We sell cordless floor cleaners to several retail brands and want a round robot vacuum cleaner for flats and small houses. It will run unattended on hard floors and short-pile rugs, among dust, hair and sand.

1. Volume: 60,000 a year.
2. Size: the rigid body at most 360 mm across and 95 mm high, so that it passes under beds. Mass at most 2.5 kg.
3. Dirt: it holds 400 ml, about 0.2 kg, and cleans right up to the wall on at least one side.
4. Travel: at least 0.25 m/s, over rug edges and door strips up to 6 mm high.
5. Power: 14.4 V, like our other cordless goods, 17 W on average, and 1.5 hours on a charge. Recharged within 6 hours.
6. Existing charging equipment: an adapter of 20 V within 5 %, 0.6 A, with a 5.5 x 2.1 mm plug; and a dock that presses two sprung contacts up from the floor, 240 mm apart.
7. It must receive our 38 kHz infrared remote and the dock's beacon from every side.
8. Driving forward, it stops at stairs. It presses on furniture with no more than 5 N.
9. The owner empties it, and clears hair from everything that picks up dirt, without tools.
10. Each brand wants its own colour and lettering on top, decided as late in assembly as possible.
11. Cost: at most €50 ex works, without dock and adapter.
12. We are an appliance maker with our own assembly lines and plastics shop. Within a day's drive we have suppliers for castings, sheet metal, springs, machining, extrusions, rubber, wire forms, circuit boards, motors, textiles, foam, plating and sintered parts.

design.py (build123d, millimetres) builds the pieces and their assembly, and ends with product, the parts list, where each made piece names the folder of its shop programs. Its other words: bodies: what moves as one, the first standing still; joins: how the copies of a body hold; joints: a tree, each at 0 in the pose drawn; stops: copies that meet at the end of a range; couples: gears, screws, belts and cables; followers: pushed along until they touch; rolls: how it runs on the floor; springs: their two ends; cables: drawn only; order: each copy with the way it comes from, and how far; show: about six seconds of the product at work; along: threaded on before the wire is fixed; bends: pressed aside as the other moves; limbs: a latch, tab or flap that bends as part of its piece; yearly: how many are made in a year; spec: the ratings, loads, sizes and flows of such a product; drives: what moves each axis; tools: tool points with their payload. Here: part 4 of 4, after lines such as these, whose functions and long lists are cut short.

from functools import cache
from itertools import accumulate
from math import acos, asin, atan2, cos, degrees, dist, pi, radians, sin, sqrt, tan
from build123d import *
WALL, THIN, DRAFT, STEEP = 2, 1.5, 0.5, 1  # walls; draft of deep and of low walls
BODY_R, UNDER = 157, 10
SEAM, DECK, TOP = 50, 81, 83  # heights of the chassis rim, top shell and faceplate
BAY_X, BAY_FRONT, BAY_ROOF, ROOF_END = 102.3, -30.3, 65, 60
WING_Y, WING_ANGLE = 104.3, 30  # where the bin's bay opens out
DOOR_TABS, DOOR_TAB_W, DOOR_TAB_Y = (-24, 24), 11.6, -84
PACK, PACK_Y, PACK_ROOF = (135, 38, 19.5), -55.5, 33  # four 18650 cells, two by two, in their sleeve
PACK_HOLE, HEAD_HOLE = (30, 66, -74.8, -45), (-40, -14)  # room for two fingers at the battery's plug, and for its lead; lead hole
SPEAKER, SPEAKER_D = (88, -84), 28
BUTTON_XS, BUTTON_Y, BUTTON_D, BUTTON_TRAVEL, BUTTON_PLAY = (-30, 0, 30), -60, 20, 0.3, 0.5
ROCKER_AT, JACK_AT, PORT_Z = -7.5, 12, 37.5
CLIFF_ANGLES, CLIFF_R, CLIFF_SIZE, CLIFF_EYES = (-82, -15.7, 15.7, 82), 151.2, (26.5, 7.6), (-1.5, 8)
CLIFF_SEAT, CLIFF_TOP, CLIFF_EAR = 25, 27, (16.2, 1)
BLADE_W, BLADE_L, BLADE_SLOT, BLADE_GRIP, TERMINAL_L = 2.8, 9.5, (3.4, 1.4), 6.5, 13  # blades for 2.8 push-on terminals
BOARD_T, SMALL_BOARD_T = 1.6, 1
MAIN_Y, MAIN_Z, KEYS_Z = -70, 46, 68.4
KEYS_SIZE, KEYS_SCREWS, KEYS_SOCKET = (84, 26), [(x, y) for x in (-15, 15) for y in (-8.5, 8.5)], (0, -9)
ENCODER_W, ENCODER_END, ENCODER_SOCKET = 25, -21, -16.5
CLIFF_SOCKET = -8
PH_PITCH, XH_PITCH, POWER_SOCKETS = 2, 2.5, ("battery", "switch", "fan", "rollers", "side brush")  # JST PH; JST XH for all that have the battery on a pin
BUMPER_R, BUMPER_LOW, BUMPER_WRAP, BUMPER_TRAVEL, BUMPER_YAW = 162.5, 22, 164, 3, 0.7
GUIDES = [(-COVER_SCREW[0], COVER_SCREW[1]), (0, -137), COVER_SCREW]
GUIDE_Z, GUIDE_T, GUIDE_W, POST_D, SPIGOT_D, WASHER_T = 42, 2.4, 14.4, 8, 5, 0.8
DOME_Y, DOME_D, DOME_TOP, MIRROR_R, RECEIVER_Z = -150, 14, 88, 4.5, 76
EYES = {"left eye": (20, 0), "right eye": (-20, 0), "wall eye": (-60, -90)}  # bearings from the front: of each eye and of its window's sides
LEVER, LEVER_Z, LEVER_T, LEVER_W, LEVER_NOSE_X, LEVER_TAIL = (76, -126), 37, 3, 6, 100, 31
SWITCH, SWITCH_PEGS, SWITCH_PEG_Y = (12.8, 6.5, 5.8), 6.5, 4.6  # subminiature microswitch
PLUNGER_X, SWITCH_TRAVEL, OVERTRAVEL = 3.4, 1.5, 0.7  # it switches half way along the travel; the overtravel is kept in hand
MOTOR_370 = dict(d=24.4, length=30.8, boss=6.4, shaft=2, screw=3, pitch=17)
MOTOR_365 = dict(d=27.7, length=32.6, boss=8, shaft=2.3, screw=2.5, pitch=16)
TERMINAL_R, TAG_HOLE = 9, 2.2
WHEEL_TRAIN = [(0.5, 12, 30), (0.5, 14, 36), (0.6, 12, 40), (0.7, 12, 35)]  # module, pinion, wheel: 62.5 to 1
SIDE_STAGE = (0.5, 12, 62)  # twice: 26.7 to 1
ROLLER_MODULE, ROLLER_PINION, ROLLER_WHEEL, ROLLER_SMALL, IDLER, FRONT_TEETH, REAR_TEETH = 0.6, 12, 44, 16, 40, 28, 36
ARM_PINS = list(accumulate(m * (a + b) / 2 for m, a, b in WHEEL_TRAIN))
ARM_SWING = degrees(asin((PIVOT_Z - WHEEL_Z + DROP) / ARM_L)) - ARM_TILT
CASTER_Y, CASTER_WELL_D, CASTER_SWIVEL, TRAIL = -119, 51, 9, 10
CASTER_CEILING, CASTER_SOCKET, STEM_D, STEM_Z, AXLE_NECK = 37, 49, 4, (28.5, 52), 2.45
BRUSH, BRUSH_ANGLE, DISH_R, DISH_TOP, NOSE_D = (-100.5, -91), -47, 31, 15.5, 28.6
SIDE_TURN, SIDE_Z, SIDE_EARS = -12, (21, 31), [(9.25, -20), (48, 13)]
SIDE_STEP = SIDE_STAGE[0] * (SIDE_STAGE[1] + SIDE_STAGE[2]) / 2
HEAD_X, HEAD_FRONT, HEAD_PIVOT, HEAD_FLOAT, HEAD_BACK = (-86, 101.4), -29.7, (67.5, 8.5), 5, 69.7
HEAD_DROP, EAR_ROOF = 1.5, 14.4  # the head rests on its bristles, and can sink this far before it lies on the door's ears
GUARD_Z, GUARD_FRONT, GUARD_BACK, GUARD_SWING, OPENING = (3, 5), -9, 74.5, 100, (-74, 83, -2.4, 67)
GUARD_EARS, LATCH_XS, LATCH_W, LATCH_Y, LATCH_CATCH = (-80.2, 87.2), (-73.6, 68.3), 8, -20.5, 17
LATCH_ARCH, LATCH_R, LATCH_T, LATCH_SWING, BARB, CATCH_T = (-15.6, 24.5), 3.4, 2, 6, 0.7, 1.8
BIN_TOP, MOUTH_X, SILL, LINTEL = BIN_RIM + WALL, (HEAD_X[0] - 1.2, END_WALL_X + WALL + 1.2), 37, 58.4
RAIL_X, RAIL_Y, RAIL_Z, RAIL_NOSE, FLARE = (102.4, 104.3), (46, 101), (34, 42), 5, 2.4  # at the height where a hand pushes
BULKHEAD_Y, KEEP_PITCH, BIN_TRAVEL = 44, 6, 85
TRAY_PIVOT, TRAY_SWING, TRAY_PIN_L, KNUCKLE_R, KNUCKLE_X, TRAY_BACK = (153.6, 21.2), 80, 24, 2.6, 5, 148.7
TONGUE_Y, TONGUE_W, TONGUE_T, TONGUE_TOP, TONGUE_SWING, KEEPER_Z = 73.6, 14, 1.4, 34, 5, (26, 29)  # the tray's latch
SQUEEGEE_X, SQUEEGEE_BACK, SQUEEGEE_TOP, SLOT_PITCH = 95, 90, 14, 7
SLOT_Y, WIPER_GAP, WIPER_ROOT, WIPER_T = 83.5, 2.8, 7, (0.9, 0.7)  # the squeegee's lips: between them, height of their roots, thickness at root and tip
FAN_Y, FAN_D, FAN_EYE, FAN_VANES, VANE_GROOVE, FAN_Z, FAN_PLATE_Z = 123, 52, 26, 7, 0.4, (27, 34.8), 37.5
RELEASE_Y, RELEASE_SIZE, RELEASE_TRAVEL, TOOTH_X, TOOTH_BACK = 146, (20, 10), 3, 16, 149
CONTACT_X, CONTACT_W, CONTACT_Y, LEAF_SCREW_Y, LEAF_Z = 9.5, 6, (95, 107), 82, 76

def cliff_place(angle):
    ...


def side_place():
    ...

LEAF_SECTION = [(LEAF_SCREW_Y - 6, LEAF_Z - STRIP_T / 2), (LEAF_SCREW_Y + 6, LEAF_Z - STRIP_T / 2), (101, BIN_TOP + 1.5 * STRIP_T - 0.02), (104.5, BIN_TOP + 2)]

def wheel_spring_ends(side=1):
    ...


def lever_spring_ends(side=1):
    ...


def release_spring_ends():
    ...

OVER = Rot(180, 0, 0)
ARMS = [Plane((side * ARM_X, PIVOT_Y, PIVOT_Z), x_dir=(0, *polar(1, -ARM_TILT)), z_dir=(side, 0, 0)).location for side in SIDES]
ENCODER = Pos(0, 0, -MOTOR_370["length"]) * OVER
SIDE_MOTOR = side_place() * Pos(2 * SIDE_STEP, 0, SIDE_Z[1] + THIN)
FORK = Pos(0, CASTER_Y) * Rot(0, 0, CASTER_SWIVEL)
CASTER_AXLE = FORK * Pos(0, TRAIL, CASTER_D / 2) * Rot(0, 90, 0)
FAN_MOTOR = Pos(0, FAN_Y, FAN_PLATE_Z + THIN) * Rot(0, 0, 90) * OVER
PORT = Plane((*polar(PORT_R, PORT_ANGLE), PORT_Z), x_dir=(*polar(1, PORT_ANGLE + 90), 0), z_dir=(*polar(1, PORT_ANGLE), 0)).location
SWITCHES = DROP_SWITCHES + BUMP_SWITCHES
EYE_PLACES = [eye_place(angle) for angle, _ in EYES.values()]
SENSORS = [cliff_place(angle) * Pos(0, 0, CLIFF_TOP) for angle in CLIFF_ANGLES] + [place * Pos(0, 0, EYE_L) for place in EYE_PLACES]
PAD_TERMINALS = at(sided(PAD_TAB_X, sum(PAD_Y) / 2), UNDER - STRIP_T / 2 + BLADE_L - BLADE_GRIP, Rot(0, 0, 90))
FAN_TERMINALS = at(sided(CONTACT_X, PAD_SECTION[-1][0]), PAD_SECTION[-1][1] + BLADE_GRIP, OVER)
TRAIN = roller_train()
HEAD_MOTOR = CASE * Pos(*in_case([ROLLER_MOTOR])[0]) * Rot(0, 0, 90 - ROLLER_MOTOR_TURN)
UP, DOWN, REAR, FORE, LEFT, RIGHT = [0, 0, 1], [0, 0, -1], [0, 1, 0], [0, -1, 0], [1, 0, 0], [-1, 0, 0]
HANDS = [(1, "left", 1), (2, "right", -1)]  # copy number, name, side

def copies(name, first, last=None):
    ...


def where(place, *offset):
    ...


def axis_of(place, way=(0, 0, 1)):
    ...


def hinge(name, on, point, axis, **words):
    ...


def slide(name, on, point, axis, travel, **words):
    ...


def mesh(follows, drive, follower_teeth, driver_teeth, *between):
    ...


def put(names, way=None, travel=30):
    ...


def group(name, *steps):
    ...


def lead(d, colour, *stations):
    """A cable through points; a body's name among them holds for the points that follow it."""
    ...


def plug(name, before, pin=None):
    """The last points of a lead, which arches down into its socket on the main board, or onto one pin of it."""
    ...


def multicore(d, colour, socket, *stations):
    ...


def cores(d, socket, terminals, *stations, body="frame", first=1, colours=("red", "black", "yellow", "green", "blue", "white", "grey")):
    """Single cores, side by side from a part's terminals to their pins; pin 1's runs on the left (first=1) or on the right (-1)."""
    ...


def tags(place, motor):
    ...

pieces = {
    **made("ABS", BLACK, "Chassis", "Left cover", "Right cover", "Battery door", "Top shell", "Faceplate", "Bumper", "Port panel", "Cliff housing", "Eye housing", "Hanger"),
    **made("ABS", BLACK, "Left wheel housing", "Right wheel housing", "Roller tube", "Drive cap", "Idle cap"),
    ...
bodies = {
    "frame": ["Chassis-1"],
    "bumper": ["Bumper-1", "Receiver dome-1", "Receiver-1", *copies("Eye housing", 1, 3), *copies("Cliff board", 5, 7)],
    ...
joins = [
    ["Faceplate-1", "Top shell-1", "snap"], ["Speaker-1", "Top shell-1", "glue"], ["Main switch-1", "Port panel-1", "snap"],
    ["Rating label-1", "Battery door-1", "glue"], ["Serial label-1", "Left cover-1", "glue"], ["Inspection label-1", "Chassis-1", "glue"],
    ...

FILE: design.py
joints = [
    # The same slots end the bumper's slide and its swing, which is this wide only at half the travel
    slide("bumper", "frame", (*GUIDES[1], GUIDE_Z), REAR, BUMPER_TRAVEL, about=UP, after={"bumper.slide": BUMPER_TRAVEL / 2})
    | {"type": "turn-slide", "range": {"slide": [0, BUMPER_TRAVEL], "turn": [-BUMPER_YAW, BUMPER_YAW]}},
    hinge("caster", "frame", (0, CASTER_Y, CASTER_CEILING), UP),
    hinge("caster roller", "caster", where(CASTER_AXLE), axis_of(CASTER_AXLE)),
    hinge("side brush", "frame", (*BRUSH, SIDE_Z[0]), UP),
    hinge("side gear", "frame", where(side_place(), SIDE_STEP, 0, SIDE_Z[1]), UP),
    hinge("side rotor", "frame", where(SIDE_MOTOR), UP),
    hinge("head", "frame", (0, *HEAD_PIVOT), RIGHT, range=[-HEAD_DROP, HEAD_FLOAT], lifted=True, holds_by="load"),
    hinge("guard", "head", (0, *HEAD_PIVOT), LEFT, range=[0, GUARD_SWING], lifted=True, after={"side brush": 40, "left latch": LATCH_SWING, "right latch": LATCH_SWING}, holds_by=["left latch", "Head housing-1"]),
    *(hinge(name, "head", where(TRAIN[gear]), LEFT) for name, gear in (
        ("front roller", "front"), ("rear roller", "rear"), ("first idler", "first idler"), ("second idler", "second idler"), ("reducer", "reducer"), ("roller rotor", "pinion"))),
    slide("bin", "frame", (0, WING_Y, sum(RAIL_Z) / 2), REAR, BIN_TRAVEL, comes_out=True, after={"release": RELEASE_TRAVEL}, holds_by=["Bin release-1", "Top shell-1"]),
    hinge("tray", "bin", (0, *TRAY_PIVOT), LEFT, range=[0, TRAY_SWING], lifted=True, after={"release": RELEASE_TRAVEL, "bin": BIN_TRAVEL, "tray latch": TONGUE_SWING}, holds_by=["tray latch", "Bin body-1"]),
    slide("release", "bin", (0, RELEASE_Y, BIN_TOP), DOWN, RELEASE_TRAVEL),
    hinge("fan", "bin", where(FAN_MOTOR), UP),
]

stops = [
    *({"joint": "bumper.slide", "at": end, "between": ["Bumper-1", "Chassis-1"]} for end in (0, BUMPER_TRAVEL)),
    {"joint": "head", "at": -HEAD_DROP, "between": ["Head housing-1", "Battery door-1"]},
    {"joint": "head", "at": HEAD_FLOAT, "between": ["Roller case-1", "Chassis-1"]},
    {"joint": "guard", "at": 0, "between": ["Guard-1", "Head housing-1"]},
    {"joint": "guard", "at": GUARD_SWING, "between": ["Guard-1", "Head housing-1"]},
    {"joint": "bin", "at": 0, "between": ["Bin body-1", "Chassis-1"]},
    *({"joint": "tray", "at": end, "between": ["Dust tray-1", "Bin body-1"]} for end in (0, TRAY_SWING)),
    {"joint": "release", "at": 0, "between": ["Bin release-1", "Bin lid-1"]},
    {"joint": "release", "at": RELEASE_TRAVEL, "between": ["Bin release-1", "Fan plate-1"]},
]

couples = [
    mesh("side gear", "side brush", *SIDE_STAGE[1:], "Side gear-1", "Brush gear-1"),
    mesh("side rotor", "side gear", *SIDE_STAGE[1:], "Pinion-3", "Side gear-1"),
    mesh("first idler", "front roller", IDLER, FRONT_TEETH, "Idler gear-1", "Front gear-1"),
    mesh("second idler", "first idler", IDLER, IDLER, "Idler gear-2", "Idler gear-1"),
    mesh("rear roller", "second idler", REAR_TEETH, IDLER, "Rear gear-1", "Idler gear-2"),
    mesh("reducer", "first idler", ROLLER_SMALL, IDLER, "Reducer gear-1", "Idler gear-1"),
    mesh("roller rotor", "reducer", ROLLER_PINION, ROLLER_WHEEL, "Roller pinion-1", "Reducer gear-1"),
]

drives = [
    {"joint": "side brush", "by": ["Side motor-1", "Side rotor-1"], "rated": 0.04, "peak": 0.15, "speed": 1200},
    {"joint": "front roller", "by": ["Roller motor-1", "Roller rotor-1"], "rated": 0.035, "peak": 0.12, "speed": 7500},
    {"joint": "fan", "by": ["Fan motor-1", "Fan rotor-1"], "rated": 0.004, "peak": 0.012, "speed": 72000},
]

followers, springs = [], [{"copy": "Release spring-1", "from": ["bin", release_spring_ends()[0]], "to": ["release", release_spring_ends()[1]]}]
modules = []

for n, x in enumerate(BUTTON_XS, 1):
    bodies[f"button {n}"] = [f"Button-{n}", f"Key plunger-{n}"]
    joins.append([f"Key switch-{n}", "Key board-1", "solder"])
    # The button only lies on its plunger, which stays behind in the play above
    joints.append(slide(f"button {n}", "frame", (x, BUTTON_Y, DECK), DOWN, 0, holds_by=[f"Key plunger-{n}", f"Key switch-{n}"]) | {"range": [-BUTTON_PLAY, BUTTON_TRAVEL]})
    stops.append({"joint": f"button {n}", "at": -BUTTON_PLAY, "between": [f"Button-{n}", "Top shell-1"]})
    stops.append({"joint": f"button {n}", "at": BUTTON_TRAVEL, "between": [f"Key plunger-{n}", f"Key switch-{n}"]})

for n, hand, side in HANDS:
    place, out, inward = ARMS[n - 1], [side, 0, 0], [-side, 0, 0]
    case, housing, arm, wheel, lever = f"{hand.title()} arm-1", f"{hand.title()} wheel housing-1", f"{hand} arm", f"{hand} wheel", f"{hand} lever"
    pins, case_screws, face_screws = copies("Gear pin", 3 * n - 2, 3 * n), copies("Arm screw", 3 * n - 2, 3 * n), copies("Motor screw", 2 * n - 1, 2 * n)
    train = [f"{hand} rotor", f"{hand} first gear", f"{hand} second gear", f"{hand} third gear", wheel]
    gears = [f"{name}-{n}" for name in ("Pinion", "First gear", "Second gear", "Third gear", "Axle gear")]
    bodies |= {name: [gear] for name, gear in zip(train, gears)}
    bodies[train[0]] += [f"Wheel rotor-{n}", f"Encoder magnet-{n}"]
    bodies[wheel] += [f"Wheel hub-{n}", f"Tyre-{n}", f"Wheel screw-{n}"]
    bodies[arm] = [case, f"Arm lid-{n}", f"Wheel motor-{n}", f"Encoder board-{n}", f"Axle bush-{n}", *pins, *case_screws, *face_screws]
    bodies |= {lever: [f"Bump lever-{n}"], f"{hand} drop switch": [f"Switch plunger-{n}"], f"{hand} bump switch": [f"Switch plunger-{n + 2}"]}
    joins += [
        *([pin, case, "press"] for pin in pins), [f"Axle bush-{n}", case, "press"], [f"Arm pivot-{n}", housing, "press"], [f"Tyre-{n}", f"Wheel hub-{n}", "overmould"],
        [gears[0], f"Wheel rotor-{n}", "press"], [f"Encoder magnet-{n}", f"Wheel rotor-{n}", "press"], [f"Encoder board-{n}", f"Wheel motor-{n}", "solder"],
        [f"Bin pad-{n}", "Bin lid-1", "glue"],
        [f"Drive cap-{n}", f"Roller tube-{n}", "glue"], [f"Idle cap-{n}", f"Roller tube-{n}", "glue"], [f"Roller bush-{n}", f"Bearing cap-{n}", "press"],
        [f"Roller shaft-{n}", f"Drive cap-{n}", "press"],
    ]
    joints += [
        hinge(arm, "frame", where(place), RIGHT, range=[0, round(ARM_SWING, 2)], lifted=True),
        *(hinge(name, arm, where(place, x, 0, 0), LEFT) for name, x in zip(train, [0, *ARM_PINS])),
        hinge(lever, "frame", (side * LEVER[0], LEVER[1], LEVER_Z), [0, 0, side], range=[0, 7]),
        slide(f"{hand} drop switch", "frame", where(SWITCHES[n - 1], PLUNGER_X, 0, 0), REAR, SWITCH_TRAVEL),
        slide(f"{hand} bump switch", "frame", where(SWITCHES[n + 1], PLUNGER_X, 0, 0), FORE, SWITCH_TRAVEL),
    ]
    stops += [{"joint": arm, "at": 0, "between": [f"Arm lid-{n}", housing]}, {"joint": arm, "at": round(ARM_SWING, 2), "between": [case, housing]}]
    couples += [mesh(train[k], train[k + 1], *WHEEL_TRAIN[k][1:], gears[k], gears[k + 1]) for k in (3, 2, 1, 0)]
    drives.append({"joint": wheel, "by": [f"Wheel motor-{n}", f"Wheel rotor-{n}"], "rated": 0.15, "peak": 0.4, "speed": 520})
    followers += [
        {"joint": lever, "between": [f"Bump lever-{n}", "Bumper-1"], "toward": -1},
        {"joint": f"{hand} drop switch", "between": [f"Switch plunger-{n}", case], "toward": -1},
        {"joint": f"{hand} bump switch", "between": [f"Switch plunger-{n + 2}", f"Bump lever-{n}"], "toward": 1},
    ]
    springs += [
        {"copy": f"Wheel spring-{n}", "from": [arm, wheel_spring_ends(side)[0]], "to": ["frame", wheel_spring_ends(side)[1]]},
        {"copy": f"Lever spring-{n}", "from": [lever, lever_spring_ends(side)[0]], "to": ["frame", lever_spring_ends(side)[1]]},
    ]
    modules += [
        group(f"{hand} tyre", put(f"Wheel hub-{n}"), put(f"Tyre-{n}") | {"in_place": "poured"}),  # injected round the hub
        group(
            f"{hand} drive", put(case), put(f"Axle bush-{n}", out), put([f"Wheel motor-{n}", f"Wheel rotor-{n}"], inward, 40), put(face_screws, out), put(gears[0], out),
            put(f"Encoder board-{n}", inward), put(f"Encoder magnet-{n}", inward), put(pins, out), *(put(gears[k], out) for k in (1, 3, 2, 4)),
            put(f"Arm lid-{n}", out), put(case_screws, out), put(f"@{hand} tyre", inward), put(f"Wheel screw-{n}", inward),
        ),
        group(
            f"{hand} module", put(housing), put(f"@{hand} drive", DOWN, 60), put(f"Arm pivot-{n}", out),
            put([f"Microswitch-{n}", f"Switch plunger-{n}"], UP), put(f"Switch screw-{n}", UP), put(f"Wheel spring-{n}", UP),
        ),
    ]

for n, (name, bristles) in enumerate((("front", "Short bristles-1"), ("rear", "Long bristles-1")), 1):
    modules += [
        group(f"{name} bearing", put(f"Bearing cap-{n}"), put(f"Roller bush-{n}", RIGHT)),
        group(
            f"{name} brush", put(f"Roller tube-{n}"), put(bristles) | {"in_place": "tied"},  # stapled in tuft by tuft, and trimmed
            put(f"Drive cap-{n}", RIGHT), put(f"Idle cap-{n}", LEFT), put(f"Roller shaft-{n}", LEFT, 170), put(f"@{name} bearing", LEFT),
        ),
    ]

order = [
    *modules,
    *(group(f"cliff sensor {n}", put(f"Cliff housing-{n}"), put(f"Cliff board-{n}", UP)) for n in range(1, 5)),
    *(group(name, put(f"Eye housing-{n}"), put(f"Cliff board-{n + 4}", axis_of(place))) for n, (name, place) in enumerate(zip(EYES, EYE_PLACES), 1)),
    group("caster roller", put("Caster roller-1"), put("Caster axle-1", axis_of(CASTER_AXLE), 40)),
    group("caster", put("Caster fork-1"), put("Caster stem-1", UP), put("@caster roller", DOWN)),
    group("side motor", put("Side lid-1"), put(["Side motor-1", "Side rotor-1"], UP), put(copies("Motor screw", 5, 6), DOWN), put("Pinion-3", DOWN)),
    group("side drive", put("Side case-1"), put("Gear pin-7", UP), put("Brush gear-1", UP), put("Side gear-1", UP), put("@side motor", UP)),
    group("fingers", put(copies("Brush tuft", 1, 3)), put("Brush fingers-1") | {"in_place": "poured"}),  # injected round the tufts
    group("side brush", put("Brush hub-1"), put("@fingers", UP)),
    group(
        "roller drive", put("Roller case-1"), put(["Roller motor-1", "Roller rotor-1"], LEFT), put(copies("Small motor screw", 1, 2), RIGHT),
        put("Roller pinion-1", RIGHT), put(copies("Case pin", 1, 3), RIGHT),
    ),
    group(
        "head", put("Head housing-1"), put("@roller drive", RIGHT, 50), put(copies("Case screw", 1, 2), RIGHT),
        *(put(name, RIGHT) for name in ("Reducer gear-1", "Idler gear-1", "Idler gear-2", "Front gear-1", "Rear gear-1", "Case cover-1")), put(copies("Case cover screw", 1, 6), RIGHT),
        *({"put": [f"@{name} brush"], "path": [[5.4, 0, 0], [0, 0, -50]]} for name in ("rear", "front")),
        put("Guard-1", DOWN), put(copies("Hanger", 1, 2), REAR), put("Left head pin-1", LEFT), put("Right head pin-1", RIGHT),
    ),
    group("impeller", put("Impeller-1"), put("Impeller shroud-1", DOWN)),
    group("fan", put("Fan plate-1"), put(["Fan motor-1", "Fan rotor-1"], UP), put(copies("Small motor screw", 3, 4), DOWN), put("@impeller", DOWN)),
    group("filter", put("Filter frame-1"), put("Filter-1", DOWN), put("Filter gasket-1", UP)),
    group("tray", put("Bin floor-1"), put("Squeegee-1", UP), put("Dust tray-1", UP), put(copies("Floor screw", 1, 4), DOWN)),
    group("lid", put("Bin lid-1"), put(copies("Bin pad", 1, 2), UP), put(copies("Terminal", 3, 4), DOWN)),  # the motor's leads are pushed on before the lid is shut
    group(
        "bin", put("Bin body-1"), put("@fan", UP, 50), put("Release spring-1", UP, 40), put("Bin release-1", UP), put("@lid", UP, 40), put(copies("Lid screw", 1, 4), UP, 50),
        put("@filter", DOWN), put("@tray", DOWN), put("Tray pin-1", LEFT, 40),
    ),
    group("ports", put("Port panel-1"), put("Main switch-1", axis_of(PORT)), put("Charging socket-1", axis_of(PORT)), put("Socket nut-1", axis_of(PORT, (0, 0, -1)))),
    group("bumper", put("Bumper-1"), put("Receiver dome-1", UP), put("Receiver-1", DOWN, 15), *(put(f"@{name}", axis_of(place), 15) for name, place in zip(EYES, EYE_PLACES))),
    group("keys", put("Key board-1"), *(put([f"Key switch-{n}", f"Key plunger-{n}"], UP) for n in (1, 2, 3))),
    group(
        "top", put("Top shell-1"), put(copies("Button", 1, 3), DOWN, 50), put("@keys", DOWN, 50), put(copies("Key board screw", 1, 4), DOWN, 50),
        put("Speaker-1", DOWN, 50), put(copies("Contact leaf", 1, 2), DOWN, 50), put(copies("Leaf screw", 1, 2), DOWN, 50),
    ),
    group("door", put("Battery door-1"), put("Battery pad-1", UP)),
    put("Chassis-1"),
    put("@caster", DOWN, 60),
    put("Caster clip-1", axis_of(FORK, (-1, 0, 0)), 10),
    *(put(f"@cliff sensor {n}", UP, 70) for n in range(1, 5)),
    put(copies("Cliff screw", 1, 4), UP, 50),
    put(["Left charging pad-1", "Right charging pad-1"], DOWN),
    put(copies("Terminal", 1, 2), UP, 50),
    put("Counterweight-1", UP, 50),
    put(copies("Washer", 6, 7), UP, 40),
    put(copies("Weight screw", 1, 2), UP, 40),
    put("@side drive", UP, 80),
    put(copies("Side case screw", 1, 2), UP, 60),
    *(put(f"@{hand} module", UP, 90) for _, hand, _ in HANDS),
    put(copies("Housing screw", 1, 6), UP, 70),
    put("@head", DOWN, 70),
    put(copies("Hanger screw", 1, 2), UP, 70),
    put("@ports", UP, 60),
    *(put([f"Microswitch-{n}", f"Switch plunger-{n}"], UP, 50) for n in (3, 4)),
    put(copies("Switch screw", 3, 4), UP, 50),
    put(copies("Bump lever", 1, 2), UP, 50),
    put(copies("Washer", 4, 5), UP, 50),
    put(copies("Pivot screw", 4, 5), UP, 60),
    put(copies("Lever spring", 1, 2), UP, 50),
    put("Main board-1", UP, 40),
    put(copies("Board screw", 1, 4), UP, 40),
    put("@bumper", UP, 70),
    {"put": copies("Washer", 1, 3), "path": [[0, 0, 8], [0, 3, 0], [0, 0, 40]]},
    put(copies("Pivot screw", 1, 3), UP, 60),
    put("@bin", REAR, 90),
    put("@top", UP, 60),
    put(copies("Shell screw", 1, 8), UP, 60),
    put("Faceplate-1", UP),
    put(["Left cover-1", "Right cover-1"], DOWN),
    put(copies("Cover screw", 1, 2), DOWN),
    put("Battery-1", DOWN, 40),
    {"put": ["@door"], "turn": {"at": [0, DOOR_TAB_Y, UNDER], "axis": RIGHT, "angle": 15}, "path": [[0, 1.6, 0], [0, 0, -30]]},
    put(copies("Door screw", 1, 2), DOWN),
    put(["Rating label-1", "Serial label-1", "Inspection label-1"], DOWN),
    put("Felt washer-1", DOWN),
    put("@side brush", DOWN),
]

# Supply rails
#   battery, 14.4 V 2 Ah, 1.2 A on average: lead to the main board, 4 A fuse, rocker switch (it cuts every drive; there is no stop button)
#   charger, 20 V 0.6 A: socket or pads, diodes, then a step-down charger that works without the controller, whether the rocker is on or off:
#     a trickle into a flat pack, 0.5 A up to 16.8 V, held there to the end of charge; it waits while the pack's thermistor is too hot or cold
#   5 V 0.3 A, step-down, from battery or charger: voice chip and the next rail; 3.3 V 0.1 A, linear: controller, receiver, keys
#   3.3 V, switched by the controller: encoders; the lamps of cliff boards and wall eye; the front eyes' lamps; asleep, the robot draws under 1 mA
# Loads and sensors; each lead ends in a keyed JST plug on the main board, and every motor is pulsed down to 12 V
#   wheel motors, 0.25 A, stall 1.1 A: a DRV8870 bridge each, limited to 0.53 A, which is the peak torque; five cores, with the encoder's supply and signal
#   roller motor 0.5 A, fan 0.5 A, side motor 0.12 A: a low-side MOSFET and flyback diode each, over two shunts; the fan through two leaves and pads;
#     red is plus, with which, seen from the shaft's end, the fan and side motors turn clockwise and the roller motor anticlockwise
#   cliff boards, eyes and receiver: three cores each, in one sleeve; drop and bump switches, speaker: two cores each; key board: seven cores
#   the front eyes slow the robot to 0.1 m/s before it touches, from which it stops within the bumper's travel
#   the controller slows rollers and fan until they and the side motor average 9 W
ROOF_WAY = BAY_ROOF + WALL + 3.2  # leads from the rear run between the bay's roof and the top shell
on_roof = lambda *points, lift=0: [(x, y, ROOF_WAY + lift) for x, y in points]
cables = [
    # Red and black carry the current, yellow the thermistor; the loop lets the pack come out far enough to unplug it, and lies in the well above it
    *cores(1.6, "battery", [(57 + k, -68, PACK_ROOF) for k in (1.8, 0, -1.8)], (58, -65, 37.5), (59, -57, 39), (53, -51, 39), (43, -51, 39), (36, -56, 38), (36, -63, 36.5),
           first=-1, colours=("red", "yellow", "black")),
    *cores(1.3, "rollers", tags(HEAD_MOTOR, MOTOR_365), (-45, -14.5, 48), (-41, -13, 55), "frame", (*HEAD_HOLE, BAY_ROOF), *on_roof((-40, -17), (-42, -29)), body="head"),
    *cores(1.2, "side brush", tags(SIDE_MOTOR * OVER, MOTOR_370), (-71, -94, 69.5), (-74, -82, 67)),
    *cores(1.6, "switch", [where(PORT, ROCKER_AT + k, 0, -17.1) for k in (3.5, -3.5)], (114.5, 55.5, 42), (115, 52, 53), (114, 44, 63), *on_roof((104, 30), (94, 20), (72, -2), (50, -26))),
    *cores(1.3, "jack", [where(PORT, JACK_AT + k, 0, -13) for k in (2.5, -2.5)], (110.5, 73, 42), (110.5, 64, 54), (110, 48, 65), *on_roof((103, 37), (90, 28), (60, 0), (39, -26))),
    # What hangs in the top shell has a service loop, so that it is plugged in with the shell held a hand's width above
    *cores(1, "speaker", [(SPEAKER[0], SPEAKER[1] + k, DECK - WALL - 5) for k in (5, -5)], (94, -87, 65), (94, -100, 60), (82, -111, 58), (66, -107, 58), (60, -92, 64), (64, -72, 67.5), (52, -50, 66)),
    # The key board's socket hangs under it, with pin 1 toward +x; the lead joins like pins
    *cores(1, "keys", [(KEYS_SOCKET[0] - k * PH_PITCH, BUTTON_Y + KEYS_SOCKET[1], KEYS_Z - 6) for k in range(-3, 4)],
           (0, -73, 55.5), (3, -81, 54), (11, -84, 54), (19, -79, 54.5), (19, -64, 56), (15, -54, 57.5), (13, -44, 62), (14, -36, 69.5),
           *on_roof((15, -24), (17, 4), (15, 24), (2, 33), (-10, 24), (-11, 4), (-3, -14), (0, -26), lift=1)),
    multicore(1.8, "orange", "receiver", "bumper", (0, DOME_Y, RECEIVER_Z - 2.5), (0, -149, 66), "frame", (6, -140, 61), (10, -128, 60), (5, -118, 61)),
    *(multicore(1.8, "orange", name, "bumper", *(where(board, CLIFF_SOCKET, 0, SMALL_BOARD_T + z) for z in (6, 10)), "frame", *way) for name, board, way in zip(EYES, SENSORS[4:], (
        [(32, -135, 64), (22, -128, 65), (21, -118, 64)], [(-46, -130, 64), (-30, -130, 65), (-22, -118, 64)], [(-116, -66, 64), (-100, -70, 62), (-86, -84, 58), (-84, -108, 58), (-66, -120, 62), (-48, -106, 66), (-36, -96, 66)],
    ))),
]
for n, hand, side in HANDS:
    on = lambda *points: [(side * x, y, z) for x, y, z in points]
    front, flank = (cliff_place(side * angle) * Pos(CLIFF_SOCKET, 0, CLIFF_TOP + SMALL_BOARD_T + 6) for angle in CLIFF_ANGLES[2:])
    tail, colour = ARMS[n - 1] * ENCODER * Pos(ENCODER_SOCKET, 0, SMALL_BOARD_T + 6), "red" if side > 0 else "black"
    fan_pin, fan_colour = (2, "black") if side > 0 else (1, "red")
    drop, bump = ([where(SWITCHES[k], x, SWITCH[1] + 3, 0) for x in (-5, 5)] for k in (n - 1, n + 1))
    loop = on_roof(*((x + side, y + side) for x, y in ((-24, 34), (-44, 32), (-62, 24), (-62, 10), (-44, 6), (-28, -4), (-31, -24))), lift=-1.5)
    cables += [
        *cores(1, f"{hand} wheel", [where(tail, 0, k * PH_PITCH, 0) for k in range(-2, 3)], where(tail, 0, 0, 5.5), "frame", *on((82, -61.5, 44), (82, -58.5, 51), (79, -55, 58)), body=f"{hand} arm"),
        *cores(1, f"{hand} drop", drop, *on((125, -24.5, 62), (116, -26, 62), (112, -36, 61.5), (106, -56, 61.5), (90, -76, 62), (70, -84, 64))),
        *cores(1, f"{hand} bump", bump, *on((52, -108.5, 40), (49.5, -104, 47), (47, -98, 57))),
        multicore(1.8, "orange", f"{hand} cliff", where(front), where(front, 0, 0, 8), *on((43, -134, 53), (44, -118, 60))),
        multicore(1.8, "orange", f"{hand} side cliff", where(flank), where(flank, 0, 0, 14), *on((146, -28, 62), (138, -32, 68), (120, -38, 67), (92, -60, 64))),
        lead(1.3, colour, where(PAD_TERMINALS[n - 1], 0, 0, TERMINAL_L), *on((107.6, 67, 29.5), (108.4, 63, 37), (108.4, 56, 50), (108.4, 46, 61), (103, 40, ROOF_WAY), (80, 32, ROOF_WAY), (42, 3, ROOF_WAY)),
             (-22 + 14 * side, -22, ROOF_WAY - 1), *plug("pads", (-22 + 14 * side, -22), n + 1)),
        lead(1.2, fan_colour, *on((CONTACT_X, LEAF_SECTION[0][0], LEAF_Z - 0.2), (CONTACT_X, 68, 72), (CONTACT_X, 54, ROOF_WAY), (CONTACT_X, BULKHEAD_Y + 3, ROOF_WAY - 1), (CONTACT_X, BULKHEAD_Y - 1, ROOF_WAY - 1), (CONTACT_X, BULKHEAD_Y - 4, ROOF_WAY - 1)),
             *loop, *plug("fan", loop[-1], fan_pin)),
        lead(1.2, fan_colour, "bin", where(FAN_TERMINALS[n - 1], 0, 0, TERMINAL_L), *on((10.5, 108.5, 47), (14.5, 113, 42.5), (16.3, 122, 42), (14, 133, 44), (11, 136.5, 52), (11.5, 135, 61), (11, 129, 66), (TERMINAL_R, FAN_Y + 0.5, 66))),
    ]

product = {
    "name": "Round robot vacuum cleaner with two rollers and a side brush",
    "yearly": 60000,
    "pieces": pieces,
    "bodies": bodies,
    "joins": joins,
    "joints": joints,
    "stops": stops,
    "couples": couples,
    "followers": followers,
    "springs": springs,
    "drives": drives,
    "tools": [{"on": "Bin body-1", "at": [0, 110, 40], "payload_kg": 0.2}],  # 400 ml of dirt
    "limbs": [
        *({"name": f"{hand} latch", "of": "Guard-1", "box": [[x - LATCH_W / 2 - 0.1, LATCH_Y - 2, GUARD_Z[1] - 0.5], [x + LATCH_W / 2 + 0.1, LATCH_ARCH[0], LATCH_ARCH[1] + LATCH_R + 0.1]],
           "at": [x, LATCH_ARCH[0], LATCH_ARCH[1] + LATCH_R - LATCH_T / 2], "axis": LEFT, "range": [0, LATCH_SWING]} for hand, x in zip(("right", "left"), LATCH_XS)),
        {"name": "tray latch", "of": "Dust tray-1", "box": [[-TONGUE_W / 2 - 0.1, TONGUE_Y - 2, SQUEEGEE_TOP + WALL + 0.1], [TONGUE_W / 2 + 0.1, TONGUE_Y + 3, TONGUE_TOP + 1]],
         "at": [0, TONGUE_Y + TONGUE_T / 2, SQUEEGEE_TOP + WALL], "axis": RIGHT, "range": [0, TONGUE_SWING]},
    ],
    "bends": [[f"Contact leaf-{n}", f"Bin pad-{n}"] for n in (1, 2)],
    "rolls": {"along": FORE, "wheels": [["left wheel", "Tyre-1"], ["right wheel", "Tyre-2"], ["caster roller", "Caster roller-1"]]},
    "cables": cables,
    "order": order,
    "show": [
        {"move": {"button 2": BUTTON_TRAVEL}, "seconds": 0.3},
        {"move": {"button 2": 0, "side brush": 240, "front roller": 360, "fan": 720}, "seconds": 0.6},
        {"move": {"roll": 260, "side brush": 1200, "front roller": 2520, "fan": 5040}, "seconds": 2.4, "steady": True},
        {"move": {"bumper.slide": BUMPER_TRAVEL, "head": HEAD_FLOAT, "side brush": 1320}, "seconds": 0.4},
        {"move": {"roll": 120, "bumper.slide": 0, "head": 0, "caster": 171, "side brush": 1800, "front roller": 3600, "fan": 7200}, "seconds": 1.3},
        {"move": {"release": RELEASE_TRAVEL}, "seconds": 0.3},
        {"move": {"bin": 70}, "seconds": 0.9},
    ],
    "spec": {
        "size": [320, 320, 88],
        "grams": 2100,
        "volts": 14.4,
        "watts": 17,
        "run_hours": 1.5,
        "flows": [{"of": "air", "in": [0, SLOT_Y, 6], "out": [2.6, BODY_R - 1, 32]}],
    },
}
